**Hand-over after the visit: servo motor for online axis kits**

The customer sells motor-and-drive kits online to small machine builders. They need a 100 W AC servo motor with a built-in incremental encoder, 20,000 a year, at a works cost below 80 dollars.

**Output:** 0.318 N m at 3,000 rpm continuously, 0.95 N m peak, 4,000 rpm top speed. Cogging under 1% of rated torque, since buyers complain about rough slow moves. Axes are horizontal; nothing needs holding with the power off.

**Their drive:** 100 V class, 1.7 A continuous, 5 A peak, pole count settable. It supplies 5 V and reads A, B, index and three pole signals as RS-422 pairs, 1,500 pulses a turn.

**Machine side:** 65 mm square face, 50 H7 bore, four M4 bolts on an 80 mm circle. Couplings take an 8 h6 shaft with a 3 mm key, ending 30 mm in front of the face. Belts pull 78 N at mid-shaft; thrust is 39 N. Bearings should last 20,000 hours.

**Room:** 135 mm behind the face, with a panel beyond, so leads leave sideways. On that side, fittings may reach 70 mm from the axis; the other three sides stay within the 65 mm square. Mass below 1.25 kg, as freight is paid by weight.

**Surroundings:** indoors, still air up to 40 °C, dust and occasional splashes.

**Returns:** rusty or scratched shafts and torn leads come back. Packers lift motors by the lead, so it must carry the motor. Most other returns are feedback faults; their bench wants to change that part without disturbing the rotor.

**Our side:** we're a small-motor works. There is no labour for hand winding, and the tooling money allows only one tool with a side action.

The designer's answer:

**What the numbers ask**

0.318 N m at 3,000 rpm (314 rad/s) is the 100 W. The harder points are 0.95 N m from 5 A, which needs 0.19 N m per ampere, and a belt pulling 78 N at 17 mm in front of the face. The 135 mm length has to hold the motor, the encoder and a lead that turns sideways.

**Filling the length**

I put the magnets on an inner rotor, so the wound stator sits against the frame and sheds its heat there. A distributed winding would run smoothly, but its end turns need some 12 mm at each end and much handling. One coil on each tooth needs about 5 mm, and a needle can wind it from the bore. Twelve slots and eight poles it is. Nine slots would cog less, but their magnetic pull isn't balanced across the shaft.

The stack is 36 mm long, with a 26 mm bore. Each coil has 37 turns of 0.5 mm wire, and four coils in series make a phase. With a peak of 0.83 T in the gap, a pole carries 0.19 mWb. The winding factor is 0.866, and the stepped magnets described below leave 0.966 of the torque, which is then 3/√2 × 4 pole pairs × 148 turns × 0.866 × 0.966 × 0.19 mWb = 0.2 N m/A. That gives 0.34 N m at 1.7 A and, with a little saturation, an estimated 0.98 N m at 5 A. At 4,000 rpm the winding generates about 48 V between lines, which leaves a 100 V drive room for its other drops.

Twelve slots and eight poles cog 24 times a turn, every 15 degrees. I split the magnets into two rows and step them by half of that, 7.5 degrees. The two sintered cores are identical: the poles lie half the step off the keyway, and the second core is turned end for end. One press tool makes both. At 4,000 rpm a 2.2 g magnet pulls outward with 2.2 g × 11 mm × (419 rad/s)² = 4.2 N, which glue and a band of glass tape hold easily. The running gap is 0.5 mm.

Joining 24 coil ends by hand would undo much of what the needle saves. They are wrapped on 24 pins in the rear insulator, and a ring-shaped circuit board links them. Polyester liners stand 2.5 mm proud of the iron, and a polyester wedge closes each slot.

**Frame and ends**

A die-cast frame that opens sideways would take the one side action I have. Drawn lengthwise, 1.5 degrees of draft over 67 mm would make each 1.4 mm fin 3.5 mm thicker at one end of the frame. An extruded 6063 frame has lengthwise fins for nothing; it is anodised, then sawn to 67 mm and bored, which leaves the joint faces bare for earthing. Its flat top takes the power gland, whose hole starts 0.5 mm behind the stack.

The stack is shrunk into a 52 H7 bore with 0.01 to 0.12 mm of interference. Warming by 75 K takes 52 × 11e-6 × 75 = 0.043 mm of that, so the loosest pair would let go. Retaining compound makes up for it: the 0.95 N m peak shears it by only 37 N / 5,900 mm² = 0.006 MPa.

The front flange, rear bracket and cover are A380 die castings. At 20,000 a year that beats cutting them from solid, and the cost aim settles it. Flange and bracket open straight. The single side action goes to the cover, for the boss of the encoder lead's gland.

**Shaft and bearings**

The front bearing is a 6000-2RS, centred 19.5 mm behind the belt load; the rear is a 608, 70 mm further back. The front one carries 78 × 89.5/70 = 100 N and the rear one 22 N. The front bearing is clamped between a shim and a keeper plate. The rear one slides, and a wave washer loads it with 60 N toward the front. Rearward thrust of 39 N never overcomes that; forward thrust adds to it, for 99 N on the front bearing. Its equivalent load is then about 235 N against a rating of 4.6 kN, or some 42,000 hours at 3,000 rpm.

The highest bending stress is at the step from 8 to 10 mm: 78 N × 13 mm / 50 mm³ = 20 MPa. The sharp corner may treble that to 60 MPa, reversed at every turn; plain C45 stands some 200 MPa, so it is ample. Stainless steel would resist rust in the post, but costs more on every motor; a film wrap and a rubber band guard the ground end for the journey.

**An encoder that comes off whole**

The cheapest encoder is a disc straight on the motor shaft. But 0.01 mm of shaft movement at the 12.5 mm track radius is 0.046 degrees, a fifth of a line, and a repair would mean aligning optics on the customer's bench. I pay for two small 695 bearings and build the encoder as a unit. Its spindle has a socket for a round 6 mm stub on the motor shaft, held by two set screws, so it can be set at any angle to the magnets. A 0.3 mm spring-steel foot with crossed leaves stops the housing from turning, yet follows run-out.

At top speed the tracks give 1,500 × 4,000/60 = 100 kHz; the photo array handles 200 kHz. The disc is centred optically and then bonded. Detector and emitter face each other across it, and a moulded ring keeps dust out.

**Leads and sealing**

Both leads leave through clamping M16 glands on the same side. Inside, the phase wires are laced to the wiring board and the signal wires to the encoder's main board, so a pull stops before the joints. The earth wire runs through a seal in the bracket to a bare milled pad. It is neither laced nor slack, so a slipping gland would pull its lug first; before release it needs a tie and more slack than the phases.

O-rings seal both spigots. The cover's gasket is 1.5 mm thick, and metal bosses stop the cover at 1.2 mm, so the squeeze doesn't depend on the screwdriver. The gasket's land runs inside the cover screws.

At the shaft the front opening is a plain gap, and a shielded bearing behind it would let splashes in. The front bearing therefore has two rubbing seals. By the bearing makers' friction formula they drag by some 0.014 N m, which makes 0.014 N m × 314 rad/s = 4.4 W of heat at 3,000 rpm.

**Order of work**

The wound stator goes into the hot frame from the front. Then come the power gland and its lead, the rear bracket, and the rotor with its flange on a guide, since the magnets pull sideways. The encoder slides on next, before gasket and cover. Direct current holds the rotor while the spindle is turned to the edge of a pole signal and locked; slots in the foot give the fine trim.

For a repair, four screws free the cover. Unlatch the plug, cut the lacing, loosen two set screws and remove two foot screws, and the encoder comes off. The rotor stays where it is.

**Check against the brief**

- Rated torque: 0.34 N m calculated. The front bearing's seals take 0.014 of it, and their heat brings the magnets about 10 K above the 90 °C I reckon with, which costs another 1%. The iron and the other bearings drag too. A phase has about 1.7 Ω when hot, so the copper makes 3 × (1.7 A)² × 1.7 Ω = 15 W of the other 20 W of loss; the last 5 W are 5 W / 314 rad/s = 0.016 N m. That leaves 0.306 for 0.318: missed by 4%. Peak: 0.98 less the same leaves 0.94 for 0.95: missed by 1%. Before release each coil must get 39 turns, for which it has room: 0.336 × 39/37 − 0.03 = 0.324 N m, and about 0.99 at the peak. The 0.318 then needs 1.67 A, so the copper still makes about 15 W, and the winding's 48 V at 4,000 rpm becomes 51 V. The model still has 37 turns. Both to be tested with the seals in, with top speed.
- Cogging: estimated under 1%; to be tested.
- 1,500 pulses a turn: met by the disc. The RS-422 signals: the comparators and line drivers aren't in the model yet; they must be chosen and placed, then tested.
- Face, bore and bolts: met, 65 mm square, 50 h7 and an 80 mm circle. Shaft: 8 mm with a 3 mm key, ending at 30 mm; the model doesn't give its h6 yet, which must be added. The bolt holes leave only 1.6 mm of metal to the flange's edge, which the square and the bolt circle largely dictate. A straight 3 mm key barely passes the cover's corners; a short key from the side is surer.
- Shaft load: met. Bearing life: met for fatigue, 31,000 hours even at 4,000 rpm; grease life in a hot frame isn't shown. It must be worked out at 95 to 105 °C, from frame to encoder, by the makers' charts, with a grease for hotter running ordered if it falls short, and is to be tested.
- Length: met, 122.7 mm. Lead side: met, 60.2 mm to the top of the higher gland. Other sides: met, 65 mm.
- Mass: about 1.1 kg, to be confirmed on the scales.
- Heat: about 24.4 W of loss at rated load, 4.4 W of it from the front bearing's seals. The other 20 W alone would bring the frame to 85 °C in still 40 °C air, 45 K above it. With the seals that becomes 45 × 24.4/20 = 55 K, so I estimate 95 °C at the frame and, 10 K above that, 105 °C at the encoder boards. The signal plug there is rated for 105 °C, which leaves nothing, so plug and socket must give way to a pair rated higher; to be tested. Metal at 95 °C burns at a touch, so the motor's label carries a hot-surface warning, and a sheet packed with each motor must tell builders to mount it out of reach of hands; the parts list lacks it so far.
- Dust and splashes: the body's joints are sealed, and the front bearing's rubbing seals close the way in at the shaft; to be splash-tested. The plugs on the leads aren't sealed; the buyer must be asked whether they can lie in the dry.
- Lifting by the lead: 11 N; to be tested once the earth wire has its tie and slack.
- Shaft protection: wrap fitted against scratches. Loose film doesn't stop rust, so the order of work must gain an oiling of the end; to be tested in transit.
- Encoder change without disturbing the rotor: met, though the new one must be phased.
- Tooling and winding limits: met.
- Works cost: not costed. The castings, extruded frame, shared core tool, needle winding and C45 shaft serve it; the encoder's own bearings work against it. Parts and labour must be summed against the 80 dollars before release.

design.py (build123d, millimetres) builds the pieces and their assembly, and ends with product, the parts list, where each made piece names the folder of its shop programs. Its other words: bodies: what moves as one, the first standing still; joins: how the copies of a body hold; joints: a tree, each at 0 in the pose drawn; flexible: thin and springy; cables: drawn only; order: each copy with the way it comes from, and how far; show: about six seconds of the product at work; in_place: wound, tied or threaded where it sits; yearly: how many are made in a year; spec: the ratings, loads, sizes and flows of such a product; drives: what moves each axis; tools: tool points with their payload; tolerances: datums, sizes and fits that matter, by piece. Part 1 of 2:

FILE: design.py
"""AC servo motor, 100 W, 65 mm flange, with an optical incremental encoder.

Pieces are built about the motor's axis: z runs rearward along it and y points up.
A size that ends in _at is a station on that axis, measured from the mounting face.
"""

from math import atan2, cos, degrees, lcm, pi, radians, sin, tan

from build123d import *


# Fits and allowances
lead_in = 0.5
edge_break, hole_break = 0.3, 0.2
stock = 0.5  # left on cast faces that are machined
cast_fillet, root_fillet = 1, 0.5
outer_draft, inner_draft = 1.5, 3
spigot_play = 0.03  # off the spigot
plug_fit = 0.03  # by which a plug is wider than its socket
shrink_fit, lamination_band = 0.09, [-0.05, 0.03]  # on the stator, which is then always tight in its H7 seat when cold
journal_fit = 0.005  # k5 under the bearings
slip_fit = 0.02  # off the shaft
glue_gap = 0.03
m2, m2_5, m3 = 2, 2.5, 3
m2_clear, m2_5_clear, m3_clear = 2.2, 2.9, 3.4
m2_5_screw_len, m3_screw_len = 6, 8  # one length for the plain pan heads of each size

# Bearings: bore, outside, width
front_bearing = (10, 26, 8)  # 6000-2RS: its rubbing seals keep splashes out at the shaft
rear_bearing = (8, 22, 7)  # 608-2Z
encoder_bearing = (5, 13, 4)  # 695-2Z

# Front flange: 65 mm servo face, with a 50 h7 pilot and four holes for M4 bolts on an 80 circle
frame = 65
axis_height = frame / 2
flange_t = 5.5
flange_clip, flange_corner_r = 2, 1
pilot_d, pilot_h = 50, 3
pilot_band = [-0.025, 0]  # h7, for the machine's 50 H7 bore
mount_circle, mount_hole = 80, 5
opening_d = 15.6
tie_circle, tie_angle = 60, 30  # the screws of flange and bracket
tie_pocket_d, tie_pocket_depth = 9.6, 3
keeper_circle, keeper_angle, keeper_mouth = 36, 90, 3.8
front_bearing_at = -1.5
shim_bore, shim_t = 19, 0.2  # DIN 988; 0.1 to 0.35 thick, picked to give the nip
bearing_nip = 0.05  # the outer ring stands this far proud of its seat
keeper_at = front_bearing_at + front_bearing[2]
boss_wall = 3  # round the bearing seats
rib_w = 6.5
spigot_h, spigot_wall = 3.5, 2.7
o_groove_z = 0.8  # from the seating face to the groove
o_ring_cord, o_groove_w, o_groove_depth = 1, 1.3, 0.8

# Keeper plate
keeper_d, keeper_bore, keeper_t = 44, 22.5, 1.5

# Housing
housing_len = 67
tube_d = 59
block_w, block_h = 38, 63  # flat top and bottom
fin_count, fin_pitch, fin_t, fin_span = 7, 6.1, 1.4, 61.6
screw_web_span = 59.6  # the gap between two fins is filled where a screw lies
profile_r = 0.4
extruded_bore = 50
stator_d, rear_bore = 52, 51
tie_thread, tie_drill = 9, 11  # depths
power_gland_at = 61

# Rear bracket
bracket_at = flange_t + housing_len
bracket_t, bracket_flat, bracket_corner_r = 7, 39, 2
bracket_floor, bracket_screw_len = 3.5, 10
rim, lobe_w = 3, 8.2  # the sealing land of bracket, gasket and cover, which runs inside the screws
bracket_hole = 13.5
rear_bearing_at = bracket_at - spigot_h
wave_room, wave_h = 1.6, 2  # it is 2.8 high when free, and is drawn nearly at its fitted height
wave_d, wave_bore, wave_t, wave_count = 21.6, 16.8, 0.3, 3
creep_groove_z = 2.5  # an O-ring keeps the sliding outer ring from creeping round
cover_circle = 64
cover_boss_d, cover_pilot, pilot_play = 5.2, 1.5, 0.4  # the bosses centre gasket and cover, and the cover stops on them
post_circle, post_d = 50, 6
post_thread, post_drill = 6.5, 8  # depths
earth_r, earth_angle, earth_pad_d, earth_pad_h = 19.5, 150, 7, 1.5  # a pad in the tray, milled bare for the earth lug
earth_hole_r, earth_hole_d = 18.5, 6  # in line with the power gland; the lug passes through it
earth_seal_d = 6.7  # free, squeezed by 13%; it keeps the core off the hole's edges, and the motor's dust from the encoder

# Gasket and cover
gasket_at, gasket_gap, gasket_inset = bracket_at + bracket_t, 1.2, 0.1
gasket_t = 1.5  # free; squeezed by 20%
cover_at, cover_len = gasket_at + gasket_gap, 42
cover_flat, cover_corner_r, cover_draft, cover_edge_r = 43, 6, 2.5, 1.5
cover_wall, room_draft = 2.5, 2
cover_hole, cover_hole_waist = 3.8, 2.3  # cored from both ends, then drilled through
cover_screw_len, cover_screw_head = 45, (5.5, 2)  # head to JIS B 1111
pad_w, pad_top, pad_slope, pad_r = 27.4, 35.5, 1, 1
notch_w, notch_depth = 7.2, 4
signal_gland_at = 111.5
gland_boss_d, gland_boss_top = 20.5, 37
label_size, label_t = (36, 36), 0.1

# Glands: M16 x 1.5
gland_thread, gland_pitch = 16, 1.5
gland_thread_len = 8  # as sold
gland_flats, gland_corners, gland_hex_h = 19, 21, 5
gland_neck_d, gland_nut_z, gland_nut_h, gland_nut_turn = 14, 6.7, 8.3, 10
gland_h, gland_dome_d, gland_dome_r = 22, 18.6, 6
gland_seam_w, gland_seam_h = 0.5, 0.2
gland_bore = 10.5
gland_washer_d, gland_washer_gap = 19, 1.2
gland_washer_t = 1.5  # free; squeezed by 20%
cable_d = 6.5
power_gland_turn, signal_gland_turn = -18, -20

# Stator: 12 slots, one coil a tooth, wound by a needle from the bore
slots = 12
slot_step = 360 / slots
stator_bore, sheet_t, sheets = 26, 0.5, 72
stack_at, stack_len = 16.5, sheets * sheet_t  # it ends before the power gland's hole begins
stack_end = stack_at + stack_len
tooth_w, slot_mouth, slot_top, slot_bottom = 3.2, 2, 14.2, 23.1
slot_r, slot_top_r = 0.9, 0.3
first_coil_angle = 135
rim_notches, rim_notch_w, rim_notch_floor = 3, 2, 24.5  # they clock the sheets and take the insulators' pegs
insulator_t = 2.5  # the liners stand this far proud of the iron, and this is the creepage at the ends
insulator_bore, insulator_flats = 26.6, 48  # twelve-sided, with a flat under the gland's tip
peg_top, peg_len, peg_play = 25.4, 2, 0.05
front_wall_h, tooth_lip_t, tooth_lip_h = 5.5, 1.2, 4.2
rear_wall_h, pin_block_h = 7.5, 5.8
mould_draft = 0.75
liner_t = 0.35
liner_leg, wedge_leg = 7.7, 1.1
liner_len = stack_len + 2 * insulator_t
needle_lane = slot_mouth  # left free between the two coils of a slot, which it also keeps apart
coil_inner = 16.4  # from the axis; 2 mm along the liner from the bare tooth tip
coil_ends = (1.5, 2.8)  # build over the end of the tooth, inside and outside
coil_turns, wire_d = 37, 0.5  # five layers, in a room that takes 43; they give 0.2 N m an ampere with magnets at 90 C
pin_r, pin_pitch, pin_hole, pin_hole_depth = 14.9, 3.2, 1, 2.5  # two terminal pins a tooth
pin_d, pin_len = 1.02, 7
wiring_at = stack_end + rear_wall_h
wiring_d, wiring_bore, wiring_t, wiring_pin_hole = 48, 26.6, 1.6, 1.25
turret_r, turret_lead = 21.7, 4  # U, V and W stand this many degrees past the first three coils
turret_d, turret_post_d, turret_shank_d, turret_h, turret_flange, turret_hole = 2.4, 1.3, 1.57, 3.2, 0.5, 1.6
phase_r, phase_tie_angle = 19.1, first_coil_angle - slot_step / 2  # where the three cores are laced to the board
lacing_d, lacing_hole = 0.8, 1.2
core_wire_d = 1.4
lug_d, lug_hole, lug_t, lug_len, lug_barrel = 5.6, 3.2, 0.8, 11, 3
lock_washer_d, lock_washer_t = 6, 0.4  # DIN 6798 A, pressed flat and without its teeth

shaft_out, shaft_d, shaft_end_len = 30, 8, 26
key_w, key_len, keyway_depth, key_setback = 3, 18, 1.8, 0.5
keyway_w = 2.98  # P9: the key is tapped in, and its flanks hold it
centre_hole_d = 2.6
snap_d, snap_t, snap_groove_d, snap_groove_w = 11.8, 0.8, 9.6, 0.9
collar_d, core_seat_d, neck_d = 13.5, 12, 10.5
relief_w, relief_depth = 0.9, 0.2  # beside ground shoulders
stub_d, stub_end_at = 6, 86  # round, so that the encoder can be set at any angle to the magnets
wrap_d, wrap_lift, wrap_len = 10.2, 0.5, 25
band_at, band_w, band_t = -15.5, 2.6, 0.9

# Rotor: 8 poles, in two rows that are stepped by half a period of the cogging, which is then under 1% of the rated torque
poles, rows = 8, 2
row_len, row_step = stack_len / rows, 360 / lcm(slots, poles) / rows
rotor_d, tape_t, magnet_t, magnet_arc = 25, 0.2, 2.5, 34
core_d = rotor_d - 2 * (tape_t + magnet_t)
core_rib_w, core_rib_h = 1.8, 0.5  # the magnets lie between these ribs
core_key_len, core_keyway_w, core_keyway_depth = 28, 3.05, 1.4
balance_d, balance_t = 24, 2.5

# Encoder
encoder_at, encoder_d, encoder_plate, encoder_lip_t = 90, 44, 3.5, 1.5
bearing_gap, preload_room = 3, 0.9  # a wave washer and a spacer press the outer rings apart with 15 N
preload_d, preload_bore, preload_t = 12.8, 10.6, 0.15  # it is 1.5 high when free, and is drawn nearly at its fitted height
spacer_play = 0.1
encoder_seat_len = 2 * encoder_bearing[2] + bearing_gap
encoder_h = encoder_seat_len + encoder_lip_t
encoder_hub_d, encoder_lip_d, encoder_rib_w = 18, 10.5, 5.5
register_d, register_h = 41, 1
foot_t, foot_d, foot_across, foot_window_d, foot_ring_d = 0.3, 51, 42, 20, 17.5
foot_bore = 13.5  # the spindle passes through it with its front bearing on
foot_ear, foot_neck_w = (6, 10), 3
leaf_w, leaf_gap, inner_leaf_span, outer_leaf_span = 1, 1, 28, 25
foot_circle, foot_slot = 21, 4  # the slots give the fine trim of the commutation angle
socket_at, socket_d, socket_len, socket_depth = 80, 14, 8.5, 6.5
set_screw_at, set_screw_len, set_screw_angles = 83.5, 4, (0, 90)
encoder_turn = 25  # the spindle as it is phased to the magnets; it differs from motor to motor
inner_shoulder_d = 7  # touches the inner rings only
hub_at = encoder_at + encoder_seat_len
hub_h, hub_bore_depth, hub_engage, hub_flange_d, hub_flange_t = 5.5, 4, 3.5, 16, 1.4
hub_thread, hub_drill = 5.5, 7  # depths
disc_seat, disc_d, disc_bore, disc_t = 3.9, 30, 10, 1
disc_at = hub_at + disc_seat
disc_play = 0.3  # room to centre the tracks on the running spindle, within 0.003, before the glue is cured; the spigot doesn't locate
track_r = 12.5  # of the code tracks; emitter and detector lie on it, below the axis
holder_at = encoder_at + encoder_h
holder_h, holder_wall, holder_circle, holder_boss_d = 9.5, 1.3, 37, 4.8
shelf_w, shelf_t, led_tube_d, led_tube_h = 14, 1.4, 6, 4.5
led_d, led_len, led_flange_d, led_flange_t, led_pitch, led_hole = 3, 5.2, 3.8, 1, 2.54, 0.9
detector_board_t, detector_board_radii, detector_board_w = 0.8, (9, 20.2), 20.6
detector_screw, detector_dowel = (7.6, -16), (7.8, -11.5)
dowel_d, dowel_len, dowel_seat, dowel_hole = 2.5, 5, 2.48, 2.53  # ISO 2338: pressed into the housing, a close fit in the board
detector_size = (4, 4, 1.2)
header_r, header_pitch, header_pins, header_hole = 17.6, 1.27, (7, 2), 0.65
header_body, header_socket_h, header_pin, header_engage = (8.9, 3.2, 2.5), 4.4, 0.4, 3
header_window = (9.9, 4)
board_relief, board_relief_r, board_relief_depth = (10.4, 11.6), 13.7, 1  # keeps the housing off the detector board's vias and solder joints
main_board_at, main_board_t = holder_at + holder_h, 1.2
signal_ways, signal_pitch, signal_wire_d = 15, 1, 0.6  # Molex Pico-Clasp
socket_size, socket_mouth = (17, 5.35, 4.5), 12  # its mouth faces the axis
plug_size, plug_grip, plug_latch = (15.4, 3.6, 2.6), 2.5, (5, 0.8)
signal_bundle_d, signal_tie_y = 2.8, 1  # the wires are laced to the board here, so that no pull reaches the plug
lead_plug_pitch, lead_plug_len = 4.14, 23.7  # Mini-Universal Mate-N-Lok

BASE = (Align.CENTER, Align.CENTER, Align.MIN)
TOP = (Align.CENTER, Align.CENTER, Align.MAX)


def lean(depth, angle):
    return depth * tan(radians(angle))


def polar(radius, angle):
    return radius * cos(radians(angle)), radius * sin(radians(angle))


def round_off(sketch, points):
    """Rounds those corners of the sketch being built that carry a radius as their third number."""
    for u, v, radius in (p for p in points if len(p) == 3):
        fillet(sketch.vertices().sort_by_distance((u, v, 0))[0], radius)


def half_section(points):
    """The face to revolve about z, from corners (r, z) or (r, z, radius)."""
    with BuildSketch(Plane.XZ, mode=Mode.PRIVATE) as section:
        with BuildLine():
            Polyline([p[:2] for p in points], close=True)
        make_face()
        round_off(section, points)
    return section.sketch


def octagon(across, flat, radius, z=0):
    """A square with its corners cut so that each side keeps the length flat."""
    with BuildSketch(Plane.XY.offset(z), mode=Mode.PRIVATE) as outline:
        Rectangle(across, across)
        chamfer(outline.vertices(), (across - flat) / 2)
        fillet(outline.vertices(), radius)
    return outline.sketch


def room_mouth(post_web_w=0):
    """The inner edge of the sealing land. A lobe at each corner keeps the cover's screw outside the seal."""
    with BuildSketch(mode=Mode.PRIVATE) as mouth:
        Rectangle(frame - 2 * rim, frame - 2 * rim)
        chamfer(mouth.vertices(), (frame - bracket_flat) / 2 - rim + lean(rim, 22.5))
        with PolarLocations(cover_circle / 2 + lobe_w / 2, 4, 45):
            Rectangle(2 * lobe_w, lobe_w, mode=Mode.SUBTRACT)
        if post_web_w:
            with PolarLocations(post_circle / 2 + post_web_w / 2, 2):
                Rectangle(2 * post_web_w, post_web_w, mode=Mode.SUBTRACT)
        fillet(mouth.vertices(), 2 * cast_fillet)
    return mouth.sketch


def spigot_outline(bore):
    """(r, distance from the seating face) along a spigot for this bore, without its groove."""
    r = (bore - spigot_play) / 2
    return [(r, 0), (r, spigot_h - lead_in), (r - lead_in, spigot_h)]


def ring_pockets(inner, outer, ribs, rib_angle, mouth):
    """The cast pockets between a bearing's boss and the spigot, from z = mouth to their floor at z = 0."""
    with BuildPart(mode=Mode.PRIVATE) as pockets:
        with BuildSketch(Plane.XY.offset(mouth)) as mouths:
            Circle(outer)
            Circle(inner, mode=Mode.SUBTRACT)
            with PolarLocations(outer / 2, ribs, rib_angle):
                Rectangle(outer + 1, rib_w, mode=Mode.SUBTRACT)
            fillet(mouths.vertices(), 2 * cast_fillet)
        extrude(amount=-mouth, taper=inner_draft)
        fillet(pockets.edges().filter_by_position(Axis.Z, -0.01, 0.01), cast_fillet)
    return pockets.part


def o_groove(bore, face, way):
    near, far = face + way * o_groove_z, face + way * (o_groove_z + o_groove_w)
    floor = bore / 2 - o_groove_depth
    return [(floor, near), (bore / 2, near), (bore / 2, far), (floor, far)]


# ---------------------------------------------------------------- the outside

shim_at, keeper_seat = front_bearing_at - shim_t, keeper_at - bearing_nip
flange_recess_r = stator_d / 2 - spigot_wall
flange_front = [(opening_d / 2, -pilot_h), (pilot_d / 2 - lead_in, -pilot_h), (pilot_d / 2, -pilot_h + lead_in), (pilot_d / 2, 0)]
flange_back = [(r, flange_t + z) for r, z in spigot_outline(stator_d)]
flange_bore = [
    (flange_recess_r, flange_t + spigot_h), (flange_recess_r, keeper_seat),
    (front_bearing[1] / 2 + lead_in, keeper_seat), (front_bearing[1] / 2, keeper_seat - lead_in),
    (front_bearing[1] / 2, shim_at), (opening_d / 2, shim_at),
]


def flange_casting():
    nose, face, back = -pilot_h - stock, -stock, flange_t + stock
    boss_end, tip = keeper_seat + stock, flange_t + spigot_h + stock
    seat_r, hole_r, boss_r = front_bearing[1] / 2 - stock, opening_d / 2 - stock, front_bearing[1] / 2 + boss_wall
    recess_r, spigot_r, pilot_r = flange_recess_r - stock, stator_d / 2 + stock, pilot_d / 2 + stock
    hub = [
        (hole_r - 0.2, nose), (pilot_r - 0.15, nose), (pilot_r, face, root_fillet), (spigot_r + 1, face), (spigot_r + 1, back),
        (spigot_r, back, root_fillet), (spigot_r - 0.15, tip), (recess_r + 0.2, tip), (recess_r + 0.1, boss_end, root_fillet),
        (seat_r + 0.2, boss_end), (seat_r - 0.2, shim_at + stock, cast_fillet), (hole_r, shim_at + stock),
    ]
    with BuildPart() as casting:
        extrude(octagon(frame, frame - 2 * flange_clip, flange_corner_r, face), back - face, taper=outer_draft)
        Cylinder(pilot_d / 2, 2 * tip, mode=Mode.SUBTRACT)
        revolve(half_section(hub), Axis.Z)
        add(ring_pockets(boss_r - 0.2, recess_r - root_fillet, 3, keeper_angle, boss_end), mode=Mode.SUBTRACT)  # the ribs take the keeper's screws
        with Locations((0, 0, nose)):
            with PolarLocations(tie_circle / 2, 4, tie_angle):
                Cone(tie_pocket_d / 2 + lean(-nose, inner_draft), tie_pocket_d / 2 - lean(tie_pocket_depth, inner_draft),
                     tie_pocket_depth - nose, align=BASE, mode=Mode.SUBTRACT)
        floors = casting.edges().filter_by(GeomType.CIRCLE).filter_by_position(Axis.Z, tie_pocket_depth - 0.01, tie_pocket_depth + 0.01)
        fillet(floors, 0.8)
    return casting.part


def make_front_flange():
    with BuildPart() as flange:
        add(flange_casting())
        turned = [*flange_front, (frame, 0), (frame, flange_t), *flange_back, *flange_bore]
        revolve(half_section(turned), Axis.Z, mode=Mode.INTERSECT)
        revolve(half_section(o_groove(stator_d, flange_t, 1)), Axis.Z, mode=Mode.SUBTRACT)
        with Locations(-Plane.XY):
            with PolarLocations(mount_circle / 2, 4, 45):
                CounterSinkHole(mount_hole / 2, mount_hole / 2 + hole_break, counter_sink_angle=90)
        with PolarLocations(tie_circle / 2, 4, tie_angle):
            Hole(m3_clear / 2)
        with Locations(-Plane.XY.offset(-pilot_h)):
            with PolarLocations(keeper_circle / 2, 3, -keeper_angle):
                CounterSinkHole(m3 / 2, keeper_mouth / 2, counter_sink_angle=90)
    return flange.part


def housing_profile():
    with BuildSketch(mode=Mode.PRIVATE) as profile:
        Circle(tube_d / 2)
        Rectangle(block_w, block_h)
        with GridLocations(0, fin_pitch, 1, fin_count):
            Rectangle(fin_span, fin_t)
        with PolarLocations(0, 2):
            with Locations((screw_web_span / 4, (fin_count - 2) * fin_pitch / 2)):
                Rectangle(screw_web_span / 2, fin_pitch)
        fillet(profile.vertices(), profile_r)
        Circle(extruded_bore / 2, mode=Mode.SUBTRACT)
    return profile.sketch


stator_seat_len = stack_end - flange_t
bore_lead, bore_lead_len = 0.35, 0.6  # 30 degrees, for the O-rings
housing_bore = [
    (stator_d / 2 + bore_lead, 0), (stator_d / 2, bore_lead_len), (stator_d / 2, stator_seat_len), (rear_bore / 2, stator_seat_len),
    (rear_bore / 2, housing_len - bore_lead_len), (rear_bore / 2 + bore_lead, housing_len),
]


def tapped(d, thread, drill, tap_drill):
    """The room of a blind tapped hole that runs toward -z: thread, run-out and drill point."""
    r = tap_drill / 2
    with BuildPart(mode=Mode.PRIVATE) as room:
        revolve(half_section([(0, 0), (d / 2, 0), (d / 2, -thread), (r, -thread), (r, -drill), (0, -drill - lean(r, 20))]), Axis.Z)
    return room.part


def make_housing():
    with BuildPart() as housing:
        extrude(housing_profile(), housing_len)
        revolve(half_section([(0, 0), *housing_bore, (0, housing_len)]), Axis.Z, mode=Mode.SUBTRACT)
        for x, y in (polar(tie_circle / 2, tie_angle + 90 * k) for k in range(4)):
            with Locations(Location((x, y, 0), (180, 0, 0)), Location((x, y, housing_len))):
                add(tapped(m3, tie_thread, tie_drill, 2.5), mode=Mode.SUBTRACT)
        with Locations(Location((0, block_h / 2, power_gland_at - flange_t), (-90, 0, 0))):
            Hole(gland_thread / 2, block_h / 4)
    return housing.part


wave_seat = rear_bearing[2] + wave_room - spigot_h
post_top, cover_boss_top = encoder_at - foot_t - bracket_at, bracket_t + gasket_gap + cover_pilot
earth_pad_top = bracket_floor + earth_pad_h
bracket_front = spigot_outline(rear_bore)
bracket_bore = [
    (rear_bearing[1] / 2 + lead_in, -spigot_h), (rear_bearing[1] / 2, -spigot_h + lead_in),
    (rear_bearing[1] / 2, wave_seat), (bracket_hole / 2, wave_seat), (bracket_hole / 2, bracket_t),
]
creep_groove = [
    (rear_bearing[1] / 2 + depth, creep_groove_z - spigot_h + along)
    for depth, along in ((0, 0), (o_groove_depth, 0), (o_groove_depth, o_groove_w), (0, o_groove_w))
]


def bracket_casting():
    face, tip = -stock, -spigot_h - stock
    seat_r, hole_r, boss_r = rear_bearing[1] / 2 - stock, bracket_hole / 2 - stock, rear_bearing[1] / 2 + boss_wall
    spigot_r, inner_r = rear_bore / 2 + stock, rear_bore / 2 - spigot_wall
    post_foot_d = post_d + 2 * lean(post_top - bracket_t, outer_draft)
    hub = [
        (hole_r - 0.2, bracket_t), (tie_circle / 2, bracket_t), (tie_circle / 2, face), (spigot_r, face, root_fillet), (spigot_r - 0.15, tip),
        (seat_r + 0.2, tip), (seat_r - 0.2, wave_seat - stock, cast_fillet), (hole_r, wave_seat - stock),
    ]
    with BuildPart(mode=Mode.PRIVATE) as tray:
        with BuildSketch(Plane.XY.offset(bracket_t)):
            add(room_mouth(post_web_w=post_foot_d + 3 * root_fillet))
            Circle(boss_r, mode=Mode.SUBTRACT)
        extrude(amount=bracket_floor - bracket_t, taper=inner_draft)
        fillet(tray.edges().group_by(Axis.Z)[0], root_fillet)
    with BuildPart() as casting:
        extrude(octagon(frame, bracket_flat, bracket_corner_r, face), bracket_t - face, taper=outer_draft)
        Cylinder(rear_bore / 2, 4 * bracket_t, mode=Mode.SUBTRACT)
        revolve(half_section(hub), Axis.Z)
        add(ring_pockets(boss_r - 0.2, inner_r, 1, earth_angle, tip), mode=Mode.SUBTRACT)  # the rib takes the earth screw
        add(tray.part, mode=Mode.SUBTRACT)
        with BuildSketch(Plane.XY.offset(bracket_floor)):  # pad for the earth lug
            with PolarLocations(earth_r, 1, earth_angle):
                Circle(earth_pad_d / 2)
        extrude(amount=earth_pad_h + stock, taper=inner_draft)
        with BuildSketch(Plane.XY.offset(bracket_t)):  # bosses for the cover's screws
            with PolarLocations(cover_circle / 2, 4, 45):
                Circle(cover_boss_d / 2)
        extrude(amount=cover_boss_top - bracket_t, taper=outer_draft)
        with BuildSketch(Plane.XY.offset(bracket_t)):  # posts for the encoder's foot
            with PolarLocations(post_circle / 2, 2):
                Circle(post_foot_d / 2)
        extrude(amount=post_top + stock - bracket_t, taper=outer_draft)
        fillet(casting.edges(Select.LAST).filter_by(GeomType.CIRCLE).group_by(Axis.Z)[0], root_fillet)
    return casting.part


def make_rear_bracket():
    post_hole = tapped(m2_5, post_thread, post_drill, 2.05)
    with BuildPart() as bracket:
        add(bracket_casting())
        turned = [(frame, post_top), (frame, 0), *[(r, -z) for r, z in bracket_front], *bracket_bore[:-1], (bracket_hole / 2, post_top)]
        revolve(half_section(turned), Axis.Z, mode=Mode.INTERSECT)
        revolve(half_section(o_groove(rear_bore, 0, -1)), Axis.Z, mode=Mode.SUBTRACT)
        revolve(half_section(creep_groove), Axis.Z, mode=Mode.SUBTRACT)
        with PolarLocations(tie_circle / 2, 4, tie_angle):
            Hole(m3_clear / 2)
        with PolarLocations(cover_circle / 2, 4, 45):
            Hole(m3 / 2)
        with Locations((*polar(earth_r, earth_angle), earth_pad_top)):
            Cylinder(earth_pad_d / 2, 2 * stock, align=BASE, mode=Mode.SUBTRACT)
            Hole(m3 / 2)
        with Locations((0, earth_hole_r, bracket_floor)):
            Hole(earth_hole_d / 2)
        with Locations((0, 0, post_top)):
            with PolarLocations(post_circle / 2, 2):
                add(post_hole, mode=Mode.SUBTRACT)
    return bracket.part


gland_boss_z = signal_gland_at - cover_at
notch_floor = cover_len - notch_depth
gland_core_d = 13.8  # cast, then drilled and tapped


def cover_room():
    depth = cover_len - cover_wall
    with BuildPart(mode=Mode.PRIVATE) as room:
        with BuildSketch():
            add(room_mouth())
        with BuildSketch(Plane.XY.offset(depth)):
            offset(room_mouth(), -lean(depth, room_draft))
        loft(ruled=True)
        fillet(room.edges().group_by(Axis.Z)[-1], root_fillet)
    return room.part


def cover_casting():
    pad_narrowing, pilot_r = 2 * lean(cover_len, cover_draft), (cover_boss_d + pilot_play) / 2
    with BuildPart(mode=Mode.PRIVATE) as pad:
        with BuildSketch():
            with Locations((0, pad_top)):
                RectangleRounded(pad_w, 10, pad_r, align=(Align.CENTER, Align.MAX))
        with BuildSketch(Plane.XY.offset(cover_len)):
            with Locations((0, pad_top - lean(cover_len, pad_slope))):
                RectangleRounded(pad_w - pad_narrowing, 10, pad_r, align=(Align.CENTER, Align.MAX))
        loft()
    with BuildPart(mode=Mode.PRIVATE) as screw_hole:
        revolve(half_section([
            (0, 0), (pilot_r, 0), (pilot_r - lean(cover_pilot, room_draft), cover_pilot), (cover_hole / 2, cover_pilot),
            (cover_hole_waist / 2, notch_floor / 2), (cover_hole / 2, notch_floor), (0, notch_floor),
        ]), Axis.Z)
    with BuildPart() as casting:
        extrude(octagon(frame, cover_flat, cover_corner_r), cover_len, taper=cover_draft)
        fillet(casting.edges().group_by(Axis.Z)[-1], cover_edge_r)
        add(pad.part)
        flanks = [edge for edge in casting.edges(Select.NEW) if edge.length > cover_len / 2]
        fillet(flanks, 0.8)
        add(cover_room(), mode=Mode.SUBTRACT)
        with BuildSketch(Plane.XY.offset(notch_floor)):
            with PolarLocations(cover_circle / 2 + notch_w / 2, 4, 45):
                SlotCenterToCenter(notch_w, notch_w)
        extrude(amount=notch_depth + 1, taper=-inner_draft, mode=Mode.SUBTRACT)
        floors = casting.edges().filter_by_position(Axis.Z, notch_floor - 0.01, notch_floor + 0.01)
        fillet([edge for edge in floors if (edge @ 0.5 - Vector(0, 0, notch_floor)).length < cover_circle / 2 + notch_w / 3], root_fillet)
        with PolarLocations(cover_circle / 2, 4, 45):
            add(screw_hole.part, mode=Mode.SUBTRACT)
        with Locations(Location((0, gland_boss_top, gland_boss_z), (-90, 0, 0))):
            Cone(gland_boss_d / 2 + lean(4, inner_draft), gland_boss_d / 2, 4, align=TOP)
            Cone(gland_core_d / 2 - lean(11, inner_draft), gland_core_d / 2, 11, align=TOP, mode=Mode.SUBTRACT)
    return casting.part


def make_cover():
    with BuildPart() as cover:
        add(cover_casting())
        with PolarLocations(cover_circle / 2, 4, 45):
            Hole(m3_clear / 2)
        with Locations(Location((0, gland_boss_top, gland_boss_z), (-90, 0, 0))):
            Hole(gland_thread / 2, block_h / 4)
    return cover.part


gasket_hole = cover_boss_d + pilot_play / 2


def gasket_outline():
    return octagon(frame - 2 * gasket_inset, cover_flat - 2 * lean(gasket_inset, 22.5), cover_corner_r - gasket_inset)


def make_gasket():
    with BuildPart() as gasket:
        with BuildSketch():
            add(gasket_outline())
            add(room_mouth(), mode=Mode.SUBTRACT)
        extrude(amount=gasket_t)
        with PolarLocations(cover_circle / 2, 4, 45):
            Hole(gasket_hole / 2)
    return gasket.part


def make_label():
    with BuildPart() as label:
        with BuildSketch():
            RectangleRounded(*label_size, 1.5)
        extrude(amount=label_t)
    return label.part


def make_gland():
    """Stands on z = 0 with its thread toward -z; the nut is drawn tightened on the cable."""
    r, seal_z = gland_dome_d / 2, gland_h / 2
    with BuildPart() as gland:
        for z, h, turn in ((0, gland_hex_h, 0), (gland_nut_z, gland_nut_h, gland_nut_turn)):
            with BuildSketch(Plane.XY.offset(z)):
                RegularPolygon(gland_flats / 2, 6, major_radius=False, rotation=turn)
                Circle(gland_corners / 2, mode=Mode.INTERSECT)
            extrude(amount=h)
        with Locations(Location((0, 0, gland_nut_z), (0, 0, gland_nut_turn + 120))):  # the nut's mould seam runs down two corners
            Box(gland_corners + 2 * gland_seam_h, gland_seam_w, gland_nut_h, align=BASE)
        shoulder = gland_nut_z + gland_nut_h
        revolve(half_section([(r, shoulder), (gland_flats, shoulder - 4), (gland_flats, shoulder)]), Axis.Z, mode=Mode.SUBTRACT)
        revolve(half_section([
            (0, -gland_thread_len), (gland_thread / 2 - 0.8, -gland_thread_len), (gland_thread / 2, 0.8 - gland_thread_len),
            (gland_thread / 2, 0), (gland_neck_d / 2, 0), (gland_neck_d / 2, gland_nut_z), (r, gland_nut_z), (r, gland_h, gland_dome_r - 0.5), (0, gland_h),
        ]), Axis.Z)
        revolve(half_section([
            (0, -gland_thread_len), (gland_bore / 2, -gland_thread_len), (gland_bore / 2, seal_z), (cable_d / 2, seal_z + 2), (cable_d / 2, gland_h), (0, gland_h),
        ]), Axis.Z, mode=Mode.SUBTRACT)
    return gland.part


def ring(outside, bore, height, edge=0):
    with BuildPart() as piece:
        Cylinder(outside / 2, height, align=BASE)
        Hole(bore / 2)
        if edge:
            chamfer(piece.edges().filter_by(GeomType.CIRCLE), edge)
    return piece.part


def make_gland_washer():
    return ring(gland_washer_d, gland_thread, gland_washer_t)


# ---------------------------------------------------------------- the stator

slot_angle = first_coil_angle + slot_step / 2


def slot_half_width(radius):
    """Half the slot's width at this distance along its middle line; the teeth have parallel flanks."""
    return lean(radius, slot_step / 2) - tooth_w / 2 / cos(radians(slot_step / 2))


def slot_corners():
    """One slot along +x, from inside the bore round to the bore again."""
    side = [
        (stator_bore / 2 - 1, slot_mouth / 2), (slot_top, slot_mouth / 2),
        (slot_top, slot_half_width(slot_top), slot_top_r), (slot_bottom, slot_half_width(slot_bottom), slot_r),
    ]
    return [(u, -v, *r) for u, v, *r in side] + side[::-1]


def slot_pattern():
    with BuildSketch(mode=Mode.PRIVATE) as slot:
        with BuildLine():
            Polyline([p[:2] for p in slot_corners()], close=True)
        make_face()
        round_off(slot, slot_corners())
    with BuildSketch(mode=Mode.PRIVATE) as pattern:
        with PolarLocations(0, slots, slot_angle):
            add(slot.sketch)
    return pattern.sketch


lamination_d = stator_d + shrink_fit
OUTWARD = (Align.MIN, Align.CENTER)


def make_lamination():
    with BuildPart() as lamination:
        with BuildSketch():
            Circle(lamination_d / 2)
            Circle(stator_bore / 2, mode=Mode.SUBTRACT)
            add(slot_pattern(), mode=Mode.SUBTRACT)
            with PolarLocations(rim_notch_floor, rim_notches, first_coil_angle):
                RectangleRounded(2 * rim_notch_w, rim_notch_w, slot_top_r, align=OUTWARD, mode=Mode.SUBTRACT)
        extrude(amount=sheet_t)
    return lamination.part


coil_floor = slot_bottom - liner_t


def lane_edge(radius):
    """How far a coil may reach from its tooth's middle line, at this distance along that line."""
    return lean(radius, slot_step / 2) - needle_lane / 2 / cos(radians(slot_step / 2))


def twelve_sides(apothem, z=0):
    """A polygon with a side across each slot."""
    with BuildSketch(Plane.XY.offset(z), mode=Mode.PRIVATE) as outline:
        RegularPolygon(apothem, slots, major_radius=False, rotation=first_coil_angle)
    return outline.sketch


def insulator_ring(height):
    """Lies on the stack at z = 0. Its wall backs the coils and overhangs the liners' ends, which keeps them in."""
    peg_w, wall_h = rim_notch_w - 2 * peg_play, height - insulator_t
    with BuildPart() as insulator:
        with BuildSketch():
            add(twelve_sides(insulator_flats / 2))
            Circle(insulator_bore / 2, mode=Mode.SUBTRACT)
            add(slot_pattern(), mode=Mode.SUBTRACT)
            with PolarLocations(insulator_flats / 2, rim_notches, first_coil_angle):
                Rectangle(peg_top - insulator_flats / 2, peg_w, align=OUTWARD)
        extrude(amount=insulator_t)
        extrude(twelve_sides(insulator_flats / 2, insulator_t), wall_h, taper=mould_draft)
        extrude(twelve_sides(coil_floor, insulator_t), wall_h, taper=-mould_draft, mode=Mode.SUBTRACT)
        with BuildSketch():
            with PolarLocations(rim_notch_floor + peg_play, rim_notches, first_coil_angle):
                RectangleRounded(peg_top - rim_notch_floor - peg_play, peg_w, slot_top_r, align=OUTWARD)
        extrude(amount=-peg_len)
    return insulator.part


def make_end_insulator():
    with BuildPart() as insulator:
        add(insulator_ring(front_wall_h))
        with BuildSketch(Plane.XY.offset(insulator_t)):  # a lip on each tooth keeps the coil back; the wedges pass between the lips
            with PolarLocations(coil_inner - tooth_lip_t, slots, first_coil_angle):
                Rectangle(tooth_lip_t, tooth_w - 0.2, align=OUTWARD)
        extrude(amount=tooth_lip_h - insulator_t, taper=mould_draft)
    return insulator.part


def coil_angle(k):
    return first_coil_angle + k * slot_step


def pin_spots(k):
    """The start and the finish of coil k."""
    x, y = polar(pin_r, coil_angle(k))
    return [(x + u, y + v) for u, v in (polar(pin_pitch / 2, coil_angle(k) + side) for side in (-90, 90))]


terminal_pins = [xy for k in range(slots) for xy in pin_spots(k)]
turrets = [polar(turret_r, coil_angle(k) + turret_lead) for k in range(3)]
phase_tie_span = 3 * core_wire_d + lacing_d
phase_tie_holes = [polar(phase_r + side * phase_tie_span / 2, phase_tie_angle) for side in (-1, 1)]


def make_terminal_insulator():
    inner = insulator_bore / 2 + 0.05
    with BuildPart() as insulator:
        add(insulator_ring(rear_wall_h))
        with BuildSketch(Plane.XY.offset(insulator_t)):  # a block on each tooth keeps the coil back, stops the wedges and carries two pins
            with PolarLocations(0, slots, first_coil_angle):
                Polygon(*[(r, side * lane_edge(r)) for r, side in ((inner, -1), (coil_inner, -1), (coil_inner, 1), (inner, 1))], align=None)
        extrude(amount=pin_block_h - insulator_t, taper=mould_draft)
        with Locations([(x, y, pin_block_h) for x, y in terminal_pins]):
            Cylinder(pin_hole / 2, pin_hole_depth, align=TOP, mode=Mode.SUBTRACT)
    return insulator.part


def make_terminal_pin():
    with BuildPart() as pin:
        Cylinder(pin_d / 2, pin_len, align=BASE)
        chamfer(pin.edges().filter_by(GeomType.CIRCLE), hole_break)
    return pin.part


film_bend = 90 + slot_step / 2
wedge_r, wedge_back = 2 * liner_t, coil_inner - 0.1
liner_floor = 2 * (slot_half_width(slot_bottom) - lean(slot_r, film_bend / 2))
wedge_floor = 2 * (slot_half_width(wedge_back) - liner_t / cos(radians(slot_step / 2)) - lean(wedge_r, film_bend / 2))


def folded_film(floor_w, outer_r, leg):
    """Its floor lies on z = 0, its length along y, and its legs lean in."""
    with BuildPart() as film:
        with BuildSketch(Plane.XZ):
            with BuildLine():
                tips = []
                for z in (0, liner_t):
                    floor = Line((0, z), (floor_w / 2, z))
                    crease = JernArc(floor @ 1, floor % 1, outer_r - z, film_bend)
                    tips.append(PolarLine(crease @ 1, leg, film_bend) @ 1)
                Line(*tips)
                Line((0, 0), (0, liner_t))
            make_face()
            mirror(about=Plane.YZ)
        extrude(amount=liner_len / 2, both=True)
    return film.part


def make_slot_liner():
    return folded_film(liner_floor, slot_r, liner_leg)


def make_slot_wedge():
    """Its back holds the coils off the slot's top, and its legs lap the liner's and stand on the tooth tips."""
    return folded_film(wedge_floor, wedge_r, wedge_leg)


def make_coil():
    """Wound round the tooth that lies along +x, with both ends wrapped on their pins at the rear; z = 0 is the stack's middle."""
    window, crease = tooth_w + 2 * liner_t, slot_r - liner_t
    outer, wrap_z = coil_floor / cos(radians(slot_step / 2)), stack_len / 2 + (pin_block_h + rear_wall_h) / 2
    with BuildPart() as coil:
        for radius, end in zip((coil_inner, outer), coil_ends):
            with BuildSketch(Plane.YZ.offset(radius)):
                RectangleRounded(2 * lane_edge(radius), liner_len + 2 * end, end)
        loft()
        with BuildSketch():  # the last turns stop short of the liner's crease
            with Locations((outer - lean(window / 2, slot_step / 2) - lean(crease, film_bend / 2), 0)):
                Rectangle(stator_d, stator_d, align=OUTWARD)
            for side in (-1, 1):
                with PolarLocations(coil_floor, 1, side * slot_step / 2):
                    Rectangle(stator_d, stator_d, align=OUTWARD)
        extrude(amount=liner_len, both=True, mode=Mode.SUBTRACT)
        Box(stator_d, window, liner_len, mode=Mode.SUBTRACT)
        with GridLocations(0, pin_pitch, 1, 2):
            with Locations((coil_inner + wire_d, 0, liner_len / 2 + wire_d)):
                Box(wire_d, wire_d, wrap_z - liner_len / 2 - wire_d / 2, align=BASE)
            with Locations((pin_r, 0, wrap_z)):
                Box(coil_inner + wire_d - pin_r, wire_d, wire_d, align=(Align.MIN, Align.CENTER, Align.CENTER))
                Cylinder(pin_d / 2 + wire_d, 3 * wire_d)
                Cylinder((pin_d + glue_gap) / 2, 3 * wire_d, mode=Mode.SUBTRACT)
    return coil.part


def make_wiring_board():
    with BuildPart() as board:
        Cylinder(wiring_d / 2, wiring_t, align=BASE)
        Hole(wiring_bore / 2)
        for spots, d in ((terminal_pins, wiring_pin_hole), (turrets, turret_hole), (phase_tie_holes, lacing_hole)):
            with Locations(spots):
                Hole(d / 2)
    return board.part


def make_turret():
    """Stands on the board at z = 0; the core is hooked round its post, under the head."""
    r, post, head = turret_d / 2, turret_post_d / 2, turret_h - turret_flange
    with BuildPart() as turret:
        revolve(half_section([
            (0, -wiring_t - turret_flange), (turret_shank_d / 2, -wiring_t - turret_flange), (turret_shank_d / 2, 0), (r, 0), (r, turret_flange),
            (post, turret_flange), (post, head), (r, head), (r, turret_h), (0, turret_h),
        ]), Axis.Z)
    return turret.part


def lacing(span, height, board_t):
    """A turn of cord through two holes, span apart along x, round a board whose top is z = 0 and the wires that lie on it."""
    with BuildPart() as cord:
        with BuildSketch(Plane.XZ):
            with Locations((0, (height - board_t) / 2)):
                RectangleRounded(span + lacing_d, height + board_t + 2 * lacing_d, lacing_d)
                Rectangle(span - lacing_d, height + board_t, mode=Mode.SUBTRACT)
        extrude(amount=lacing_d / 2, both=True)
    return cord.part


def make_power_lacing():
    return lacing(phase_tie_span, core_wire_d, wiring_t)


def make_earth_lug():
    """The ring lies on z = 0 and the barrel points along +x."""
    with BuildPart() as lug:
        with BuildSketch():
            Circle(lug_d / 2)
            Rectangle(lug_len, lug_barrel, align=(Align.MIN, Align.CENTER))
        extrude(amount=lug_t)
        with BuildSketch(Plane.YZ.offset(lug_len)):
            with Locations((0, lug_barrel / 2 + 0.1)):
                Circle(lug_barrel / 2 + 0.05)
                Circle(core_wire_d / 2, mode=Mode.SUBTRACT)
        extrude(amount=-lug_len / 2)
        Hole(lug_hole / 2)
    return lug.part


def make_earth_seal():
    return ring(earth_seal_d, core_wire_d, bracket_floor, edge_break)


def make_lock_washer():
    return ring(lock_washer_d, lug_hole, lock_washer_t)


# ---------------------------------------------------------------- the rotor

core_seat_at = stack_at - balance_t
rear_journal_end = rear_bearing_at + rear_bearing[2] + lead_in
key_at, stack_middle = key_setback - shaft_out, stack_at + stack_len / 2
# diameter, from, to: the shaft's lengths from front to rear
shaft_steps = [
    (shaft_d, -shaft_out, shaft_end_len - shaft_out),
    (front_bearing[0] + journal_fit, shaft_end_len - shaft_out, keeper_at),
    (collar_d, keeper_at, core_seat_at),
    (core_seat_d - glue_gap, core_seat_at, stack_end + balance_t + 1),
    (neck_d, stack_end + balance_t + 1, rear_bearing_at),
    (rear_bearing[0] + journal_fit, rear_bearing_at, rear_journal_end),
    (stub_d - slip_fit, rear_journal_end, stub_end_at),
]
collar_step = 2
# floor diameter, from, to
shaft_grooves = [
    (snap_groove_d, front_bearing_at - snap_groove_w, front_bearing_at),
    (front_bearing[0] - 2 * relief_depth, keeper_at - relief_w, keeper_at),
    (core_seat_d - 2 * relief_depth, core_seat_at, core_seat_at + relief_w),
    (rear_bearing[0] - 2 * relief_depth, rear_bearing_at, rear_bearing_at + relief_w),
]
centre_hole_depth = centre_hole_d / 2 / tan(radians(30))


def shaft_outline():
    """Each step has a chamfer on the end that faces away from the collar."""
    points = []
    for k, (d, start, end) in enumerate(shaft_steps):
        r, c = d / 2, lead_in if k in (0, len(shaft_steps) - 1) else edge_break
        points += [(r - c, start), (r, start + c)] if k <= collar_step else [(r, start)]
        points += [(r, end - c), (r - c, end)] if k >= collar_step else [(r, end)]
    return points


def make_shaft():
    front = [(0, centre_hole_depth - shaft_out), (centre_hole_d / 2, -shaft_out)]
    rear = [(centre_hole_d / 2, stub_end_at), (0, stub_end_at - centre_hole_depth)]
    with BuildPart() as shaft:
        revolve(half_section(front + shaft_outline() + rear), Axis.Z)
        for d, start, end in shaft_grooves:
            revolve(half_section([(d / 2, start), (collar_d, start), (collar_d, end), (d / 2, end)]), Axis.Z, mode=Mode.SUBTRACT)
        with BuildSketch(Plane.XZ.offset(keyway_depth - shaft_d / 2)):  # keyway, open at the end
            with Locations((0, key_at)):
                SlotOverall(2 * key_len, keyway_w, rotation=90)
        extrude(amount=-key_w, mode=Mode.SUBTRACT)
        with BuildSketch(Plane.XZ.offset(keyway_depth - core_seat_d / 2)):  # keyway for the cores
            with Locations((0, stack_middle)):
                SlotOverall(core_key_len + 2 * hole_break, keyway_w, rotation=90)
        extrude(amount=-key_w, mode=Mode.SUBTRACT)
    return shaft.part


def parallel_key(length):
    with BuildPart() as key:
        with BuildSketch():
            SlotOverall(length, key_w, rotation=90)
        extrude(amount=key_w)
    return key.part


def make_key():
    return parallel_key(key_len)


def make_core_key():
    return parallel_key(core_key_len)


pole_step = 360 / poles


def pole_angle(row, k):
    return 90 + (-1) ** row * row_step / 2 + k * pole_step


def core_outline(bore):
    """The poles lie half the step off the keyway, so a second core, turned end for end, gives the whole step."""
    with BuildSketch(mode=Mode.PRIVATE) as outline:
        Circle(core_d / 2)
        with PolarLocations(core_d / 2, poles, pole_angle(0, 0.5)):
            RectangleRounded(2 * core_rib_h, core_rib_w, edge_break)
        Circle(bore / 2, mode=Mode.SUBTRACT)
        RectangleRounded(core_keyway_w, core_seat_d / 2 + core_keyway_depth, hole_break, align=(Align.CENTER, Align.MIN), mode=Mode.SUBTRACT)
    return outline.sketch


def make_rotor_core():
    with BuildPart() as core:
        extrude(core_outline(core_seat_d), row_len)
        with Locations(-Plane.XY, Plane.XY.offset(row_len)):
            CounterSinkHole(core_seat_d / 2, core_seat_d / 2 + edge_break, depth=row_len / 2, counter_sink_angle=90)
    return core.part


def make_balance_ring():
    return ring(balance_d, core_seat_d, balance_t, edge_break)


def make_magnet():
    inner, outer = core_d / 2 + glue_gap, core_d / 2 + magnet_t
    with BuildPart() as magnet:
        revolve(half_section([(inner, 0), (outer, 0), (outer, row_len), (inner, row_len)]), Axis.Z, magnet_arc)
    return magnet.part


def make_magnet_band():
    return ring(rotor_d, rotor_d - 2 * tape_t, stack_len)


def make_keeper():
    with BuildPart() as keeper:
        Cylinder(keeper_d / 2, keeper_t, align=BASE)
        Hole(keeper_bore / 2)
        with PolarLocations(keeper_circle / 2, 3, keeper_angle):
            Hole(m3_clear / 2)
    return keeper.part


def make_shim():
    return ring(front_bearing[1] - 0.1, shim_bore, shim_t)


def make_snap_ring():
    with BuildPart() as snap:
        revolve(half_section([(snap_groove_d / 2, 0), (snap_d / 2, 0), (snap_d / 2, snap_t), (snap_groove_d / 2, snap_t)]), Axis.Z, 330)
    return snap.part


def wave_ring(outside, bore, thickness, height):
    """Lies about z = 0."""
    rise, steps = (height - thickness) / 2, 12
    with BuildPart() as washer:
        for wave in range(wave_count):
            for k in range(steps + 1):
                with BuildSketch(Plane.XZ.rotated((0, 0, (wave + k / steps) * 360 / wave_count))):
                    with Locations(((outside + bore) / 4, rise * cos(2 * pi * k / steps))):
                        Rectangle((outside - bore) / 2, thickness)
            loft()
    return washer.part


def make_wave_washer():
    return wave_ring(wave_d, wave_bore, wave_t, wave_h)


def make_shaft_wrap():
    with BuildPart() as wrap:
        with BuildSketch():
            with Locations((0, wrap_lift)):
                Circle(wrap_d / 2)
            Circle(shaft_d / 2, mode=Mode.SUBTRACT)
        extrude(amount=wrap_len)
        with Locations((0, 0, key_setback)):
            Box(key_w, shaft_d / 2 - keyway_depth + key_w, key_len, align=(Align.CENTER, Align.MIN, Align.MIN), mode=Mode.SUBTRACT)
    return wrap.part


def make_rubber_band():
    return ring(wrap_d + 2 * band_t, wrap_d, band_w)


# ---------------------------------------------------------------- the encoder

encoder_bore = [
    (encoder_bearing[1] / 2 + edge_break, 0), (encoder_bearing[1] / 2, edge_break), (encoder_bearing[1] / 2, encoder_seat_len),
    (encoder_lip_d / 2, encoder_seat_len), (encoder_lip_d / 2, encoder_h),
]
holder_screws = [polar(holder_circle / 2, 45 + 90 * k) for k in range(4)]
detector_screws = [(side * detector_screw[0], detector_screw[1]) for side in (1, -1)]
detector_dowels = [(side * detector_dowel[0], detector_dowel[1]) for side in (1, -1)]
signal_tie_span = signal_bundle_d + lacing_d
signal_tie_holes = [(side * signal_tie_span / 2, signal_tie_y) for side in (1, -1)]
foot_screws = [(0, side * foot_circle / 2) for side in (1, -1)]
led_leads = [(side * led_pitch / 2, -track_r) for side in (-1, 1)]


def encoder_casting():
    front, plate, back = -stock, encoder_h - encoder_plate, encoder_h + stock
    seat_r, lip_r, hub_r = encoder_bearing[1] / 2 - stock, encoder_lip_d / 2 - stock, encoder_hub_d / 2
    section = [
        (seat_r + 0.15, front), (hub_r, front), (hub_r + lean(plate - front, outer_draft), plate, cast_fillet),
        (encoder_d / 2 - lean(back - plate, outer_draft), plate), (encoder_d / 2, back), (lip_r - 0.15, back),
        (lip_r, encoder_seat_len - stock), (seat_r - 0.25, encoder_seat_len - stock, 0.8),
    ]
    with BuildPart() as casting:
        revolve(half_section(section), Axis.Z)
        with BuildSketch(Plane.XY.offset(front)):  # ribs that take the foot's screws
            with PolarLocations(foot_circle / 2 - 0.4, 2, 90):
                SlotCenterToCenter(0.8, encoder_rib_w)
        extrude(amount=plate - front + 0.5, taper=-outer_draft)
        with BuildSketch(Plane.XY.offset(encoder_h - board_relief_depth)):  # the detector board stands on the lands at both sides
            with Locations((0, -board_relief_r)):
                RectangleRounded(*board_relief, 1.5)
        extrude(amount=board_relief_depth + 2 * stock, taper=-inner_draft, mode=Mode.SUBTRACT)
    return casting.part


def make_encoder_housing():
    shoulder = encoder_h - register_h
    with BuildPart() as housing:
        add(encoder_casting())
        cut = [*encoder_bore, (register_d / 2, encoder_h), (register_d / 2, shoulder), (encoder_d, shoulder), (encoder_d, 0)]
        revolve(half_section(cut), Axis.Z, mode=Mode.INTERSECT)
        with Locations(holder_screws + detector_screws):
            Hole(m2 / 2)
        with Locations(foot_screws):
            Hole(m2_5 / 2)
        with Locations([(x, y, encoder_h) for x, y in detector_dowels]):
            CounterSinkHole(dowel_seat / 2, dowel_seat / 2 + hole_break, counter_sink_angle=90)
    return housing.part


# outside, bore, length
inner_spacer = (inner_shoulder_d, encoder_bearing[0] + spacer_play, bearing_gap)
outer_spacer = (encoder_bearing[1] - spacer_play, encoder_lip_d, bearing_gap - preload_room)


def make_inner_spacer():
    return ring(*inner_spacer, hole_break)


def make_outer_spacer():
    return ring(*outer_spacer, hole_break)


def make_preload_washer():
    return wave_ring(preload_d, preload_bore, preload_t, preload_room + preload_t)

def foot_outline():
    """Two crossed pairs of leaves let the encoder follow the shaft's run-out and growth, but not turn."""
    link = (foot_ear[0], foot_circle + foot_ear[0])
    with BuildSketch(mode=Mode.PRIVATE) as outline:
        Circle(foot_d / 2)
        Rectangle(foot_across, foot_across, mode=Mode.INTERSECT)
        Circle(foot_window_d / 2, mode=Mode.SUBTRACT)
        Rectangle(link[0] + 2 * leaf_gap, link[1] + 2 * leaf_gap, mode=Mode.SUBTRACT)
        with Locations(foot_screws):  # inner leaves, from the encoder's link to the frame
            Rectangle(inner_leaf_span, leaf_w + 2 * leaf_gap, mode=Mode.SUBTRACT)
            Rectangle(inner_leaf_span, leaf_w)
        Circle(foot_ring_d / 2)
        Rectangle(*link)
        with PolarLocations(foot_across / 2 - leaf_w - leaf_gap / 2, 2):  # outer leaves, from the frame to the ears
            Rectangle(leaf_gap, outer_leaf_span, mode=Mode.SUBTRACT)
        with PolarLocations(foot_across / 2, 2):
            Rectangle(foot_ear[0] / 2, foot_neck_w, align=(Align.MIN, Align.CENTER))
        with PolarLocations(post_circle / 2, 2):
            Rectangle(*foot_ear)
        fillet(outline.vertices(), 0.4 * leaf_gap)
    return outline.sketch


def make_encoder_foot():
    with BuildPart() as foot:
        extrude(foot_outline(), foot_t)
        Hole(foot_bore / 2)
        with Locations(foot_screws):
            Hole(m2_5_clear / 2)
        with BuildSketch():
            with PolarLocations(post_circle / 2, 2):
                SlotCenterToCenter(foot_slot, m2_5_clear, rotation=90)
        extrude(amount=foot_t, mode=Mode.SUBTRACT)
    return foot.part


def encoder_shaft_outline():
    shoulder, journal_end = encoder_at - socket_at, hub_at - socket_at
    end, journal, seat = journal_end + hub_engage, (encoder_bearing[0] + journal_fit) / 2, (encoder_bearing[0] - slip_fit) / 2
    return [
        (socket_d / 2 - edge_break, 0), (socket_d / 2, edge_break), (socket_d / 2, socket_len - edge_break), (socket_d / 2 - edge_break, socket_len),
        (inner_shoulder_d / 2, socket_len), (inner_shoulder_d / 2, shoulder), (journal, shoulder), (journal, journal_end - 0.5),
        (seat, journal_end), (seat, end - edge_break), (seat - edge_break, end),
    ]


encoder_shaft_len = hub_at + hub_engage - socket_at
socket_bore = [(stub_d / 2, socket_depth), (stub_d / 2, edge_break), (stub_d / 2 + edge_break, 0)]
encoder_relief = (encoder_bearing[0] - 2 * relief_depth, encoder_at - socket_at, encoder_at - socket_at + relief_w)


def make_encoder_shaft():
    screw_hole = tapped(m2_5, hub_thread, hub_drill, 2.05)
    d, start, end = encoder_relief
    with BuildPart() as shaft:
        revolve(half_section([(0, socket_depth), *socket_bore, *encoder_shaft_outline(), (0, encoder_shaft_len)]), Axis.Z)
        revolve(half_section([(d / 2, start), (socket_d, start), (socket_d, end), (d / 2, end)]), Axis.Z, mode=Mode.SUBTRACT)
        with Locations((0, 0, encoder_shaft_len)):
            add(screw_hole, mode=Mode.SUBTRACT)
        with Locations([Plane((*polar(socket_d / 2, angle), set_screw_at - socket_at), z_dir=(*polar(1, angle), 0)) for angle in set_screw_angles]):
            Hole(m3 / 2, socket_d / 2)
    return shaft.part


hub_outline = [
    (inner_shoulder_d / 2, 0), (inner_shoulder_d / 2, disc_seat - hub_flange_t), (hub_flange_d / 2, disc_seat - hub_flange_t),
    (hub_flange_d / 2, disc_seat), ((disc_bore - disc_play) / 2, disc_seat), ((disc_bore - disc_play) / 2, hub_h - edge_break),
    ((disc_bore - disc_play) / 2 - edge_break, hub_h),
]
hub_bore = [
    (m2_5_clear / 2, hub_h), (m2_5_clear / 2, hub_bore_depth), (encoder_bearing[0] / 2, hub_bore_depth),
    (encoder_bearing[0] / 2, edge_break), (encoder_bearing[0] / 2 + edge_break, 0),
]


def make_disc_hub():
    with BuildPart() as hub:
        revolve(half_section(hub_outline + hub_bore), Axis.Z)
    return hub.part


def make_code_disc():
    with BuildPart() as disc:
        Cylinder(disc_d / 2, disc_t, align=BASE)
        Hole(disc_bore / 2)
        chamfer(disc.edges().filter_by(GeomType.CIRCLE).group_by(Axis.Z)[0], 0.15)
    return disc.part


def make_emitter_holder():
    """A dust ring round the disc, with a shelf that holds the emitter over the code tracks."""
    outer, inner, draft = encoder_d / 2, encoder_d / 2 - holder_wall, lean(holder_h + register_h, mould_draft)
    with BuildPart() as holder:
        revolve(half_section([(inner - draft, holder_h), (outer + draft / 2, holder_h), (outer - draft / 2, -register_h), (inner, -register_h)]), Axis.Z)
        with Locations((0, 0, holder_h)):
            with Locations(holder_screws):
                Cone(holder_boss_d / 2, holder_boss_d / 2 + draft, holder_h, align=TOP)
            with Locations((0, -track_r)):
                Cone(led_tube_d / 2 - draft / 2, led_tube_d / 2, led_tube_h, align=TOP)
        with BuildSketch(Plane.XY.offset(holder_h)):
            with Locations((0, -header_r)):
                RectangleRounded(shelf_w, 2 * (header_r - track_r) + 2, 1)
            Circle(outer - holder_wall / 2, mode=Mode.INTERSECT)
            with Locations((0, -header_r)):
                RectangleRounded(*header_window, 0.5, mode=Mode.SUBTRACT)
        extrude(amount=-shelf_t)
        with Locations((0, 0, holder_h)):
            with Locations(holder_screws):
                Cone(m2_clear / 2 + 0.1, m2_clear / 2 + 0.1 + draft, holder_h, align=TOP, mode=Mode.SUBTRACT)
            with Locations((0, -track_r)):
                Cone(led_d / 2 + 0.12, led_d / 2 + 0.2, led_tube_h, align=TOP, mode=Mode.SUBTRACT)
                Cylinder(led_flange_d / 2 + 0.2, led_flange_t, align=TOP, mode=Mode.SUBTRACT)
    return holder.part


def header_spots():
    along, across = header_pins
    return [((i - (along - 1) / 2) * header_pitch, (j - (across - 1) / 2) * header_pitch - header_r) for i in range(along) for j in range(across)]


def make_detector_board():
    inner, outer = detector_board_radii
    with BuildPart() as board:
        with BuildSketch():
            Circle(outer)
            with Locations((0, -inner)):
                Rectangle(detector_board_w, outer, align=(Align.CENTER, Align.MAX), mode=Mode.INTERSECT)
        extrude(amount=detector_board_t)
        with Locations(detector_screws):
            Hole(m2_clear / 2)
        with Locations(detector_dowels):
            Hole(dowel_hole / 2)
        with Locations(header_spots()):
            Hole(header_hole / 2)
    return board.part


def make_main_board():
    with BuildPart() as board:
        Cylinder(encoder_d / 2, main_board_t, align=BASE)
        with Locations(signal_tie_holes):
            Hole(lacing_hole / 2)
        with Locations(holder_screws):
            Hole(m2_clear / 2)
        with Locations(header_spots()):
            Hole(header_hole / 2)
        with Locations(led_leads):
            Hole(led_hole / 2)
    return board.part


def make_signal_lacing():
    return lacing(signal_tie_span, signal_bundle_d, main_board_t)


def make_detector():
    with BuildPart() as detector:
        Box(*detector_size, align=BASE)
    return detector.part


def make_emitter():
    """Its flange stands on z = 0 and it shines along +z; the leads are trimmed."""
    with BuildPart() as emitter:
        revolve(half_section([
            (0, 0), (led_flange_d / 2, 0), (led_flange_d / 2, led_flange_t), (led_d / 2, led_flange_t), (led_d / 2, led_len, led_d / 2 - 0.1), (0, led_len),
        ]), Axis.Z)
        with GridLocations(led_pitch, 0, 2, 1):
            Box(0.5, 0.5, main_board_t + 1, align=TOP)
    return emitter.part


def make_header():
    """Stands on the detector board, with its tails in that board's holes."""
    pin_top = main_board_at - holder_at - detector_board_t - header_socket_h + header_engage
    with BuildPart() as header:
        Box(*header_body, align=BASE)
        with Locations((0, 0, pin_top)):
            with GridLocations(header_pitch, header_pitch, *header_pins):
                Box(header_pin, header_pin, pin_top + detector_board_t + 0.4, align=TOP)
    return header.part


def make_header_socket():
    """Hangs under z = 0, with its tails through the main board."""
    with BuildPart() as socket:
        Box(*header_body[:2], header_socket_h, align=TOP)
        with GridLocations(header_pitch, header_pitch, *header_pins):
            Box(header_pin, header_pin, main_board_t + 0.8, align=BASE)
            with Locations((0, 0, -header_socket_h)):
                Box(header_pin - plug_fit, header_pin, header_engage + 0.5, align=BASE, mode=Mode.SUBTRACT)
    return socket.part


def make_signal_socket():
    """Stands on z = 0 with its mouth at y = 0, facing +y."""
    with BuildPart() as socket:
        Box(*socket_size, align=(Align.CENTER, Align.MAX, Align.MIN))
        with Locations((0, 0, socket_size[2] / 2)):
            Box(plug_size[0] - plug_fit, *plug_size[1:], align=(Align.CENTER, Align.MAX, Align.CENTER), mode=Mode.SUBTRACT)
    return socket.part


def make_signal_plug():
    with BuildPart() as plug:
        Box(*plug_size, align=(Align.CENTER, Align.MAX, Align.CENTER))
        Box(socket_size[0], plug_grip, plug_size[2], align=(Align.CENTER, Align.MIN, Align.CENTER))
        with Locations((0, 0, plug_size[2] / 2)):  # the latch's thumb pad; its hook inside the socket isn't drawn
            Box(plug_latch[0], plug_grip, plug_latch[1], align=(Align.CENTER, Align.MIN, Align.MIN))
    return plug.part
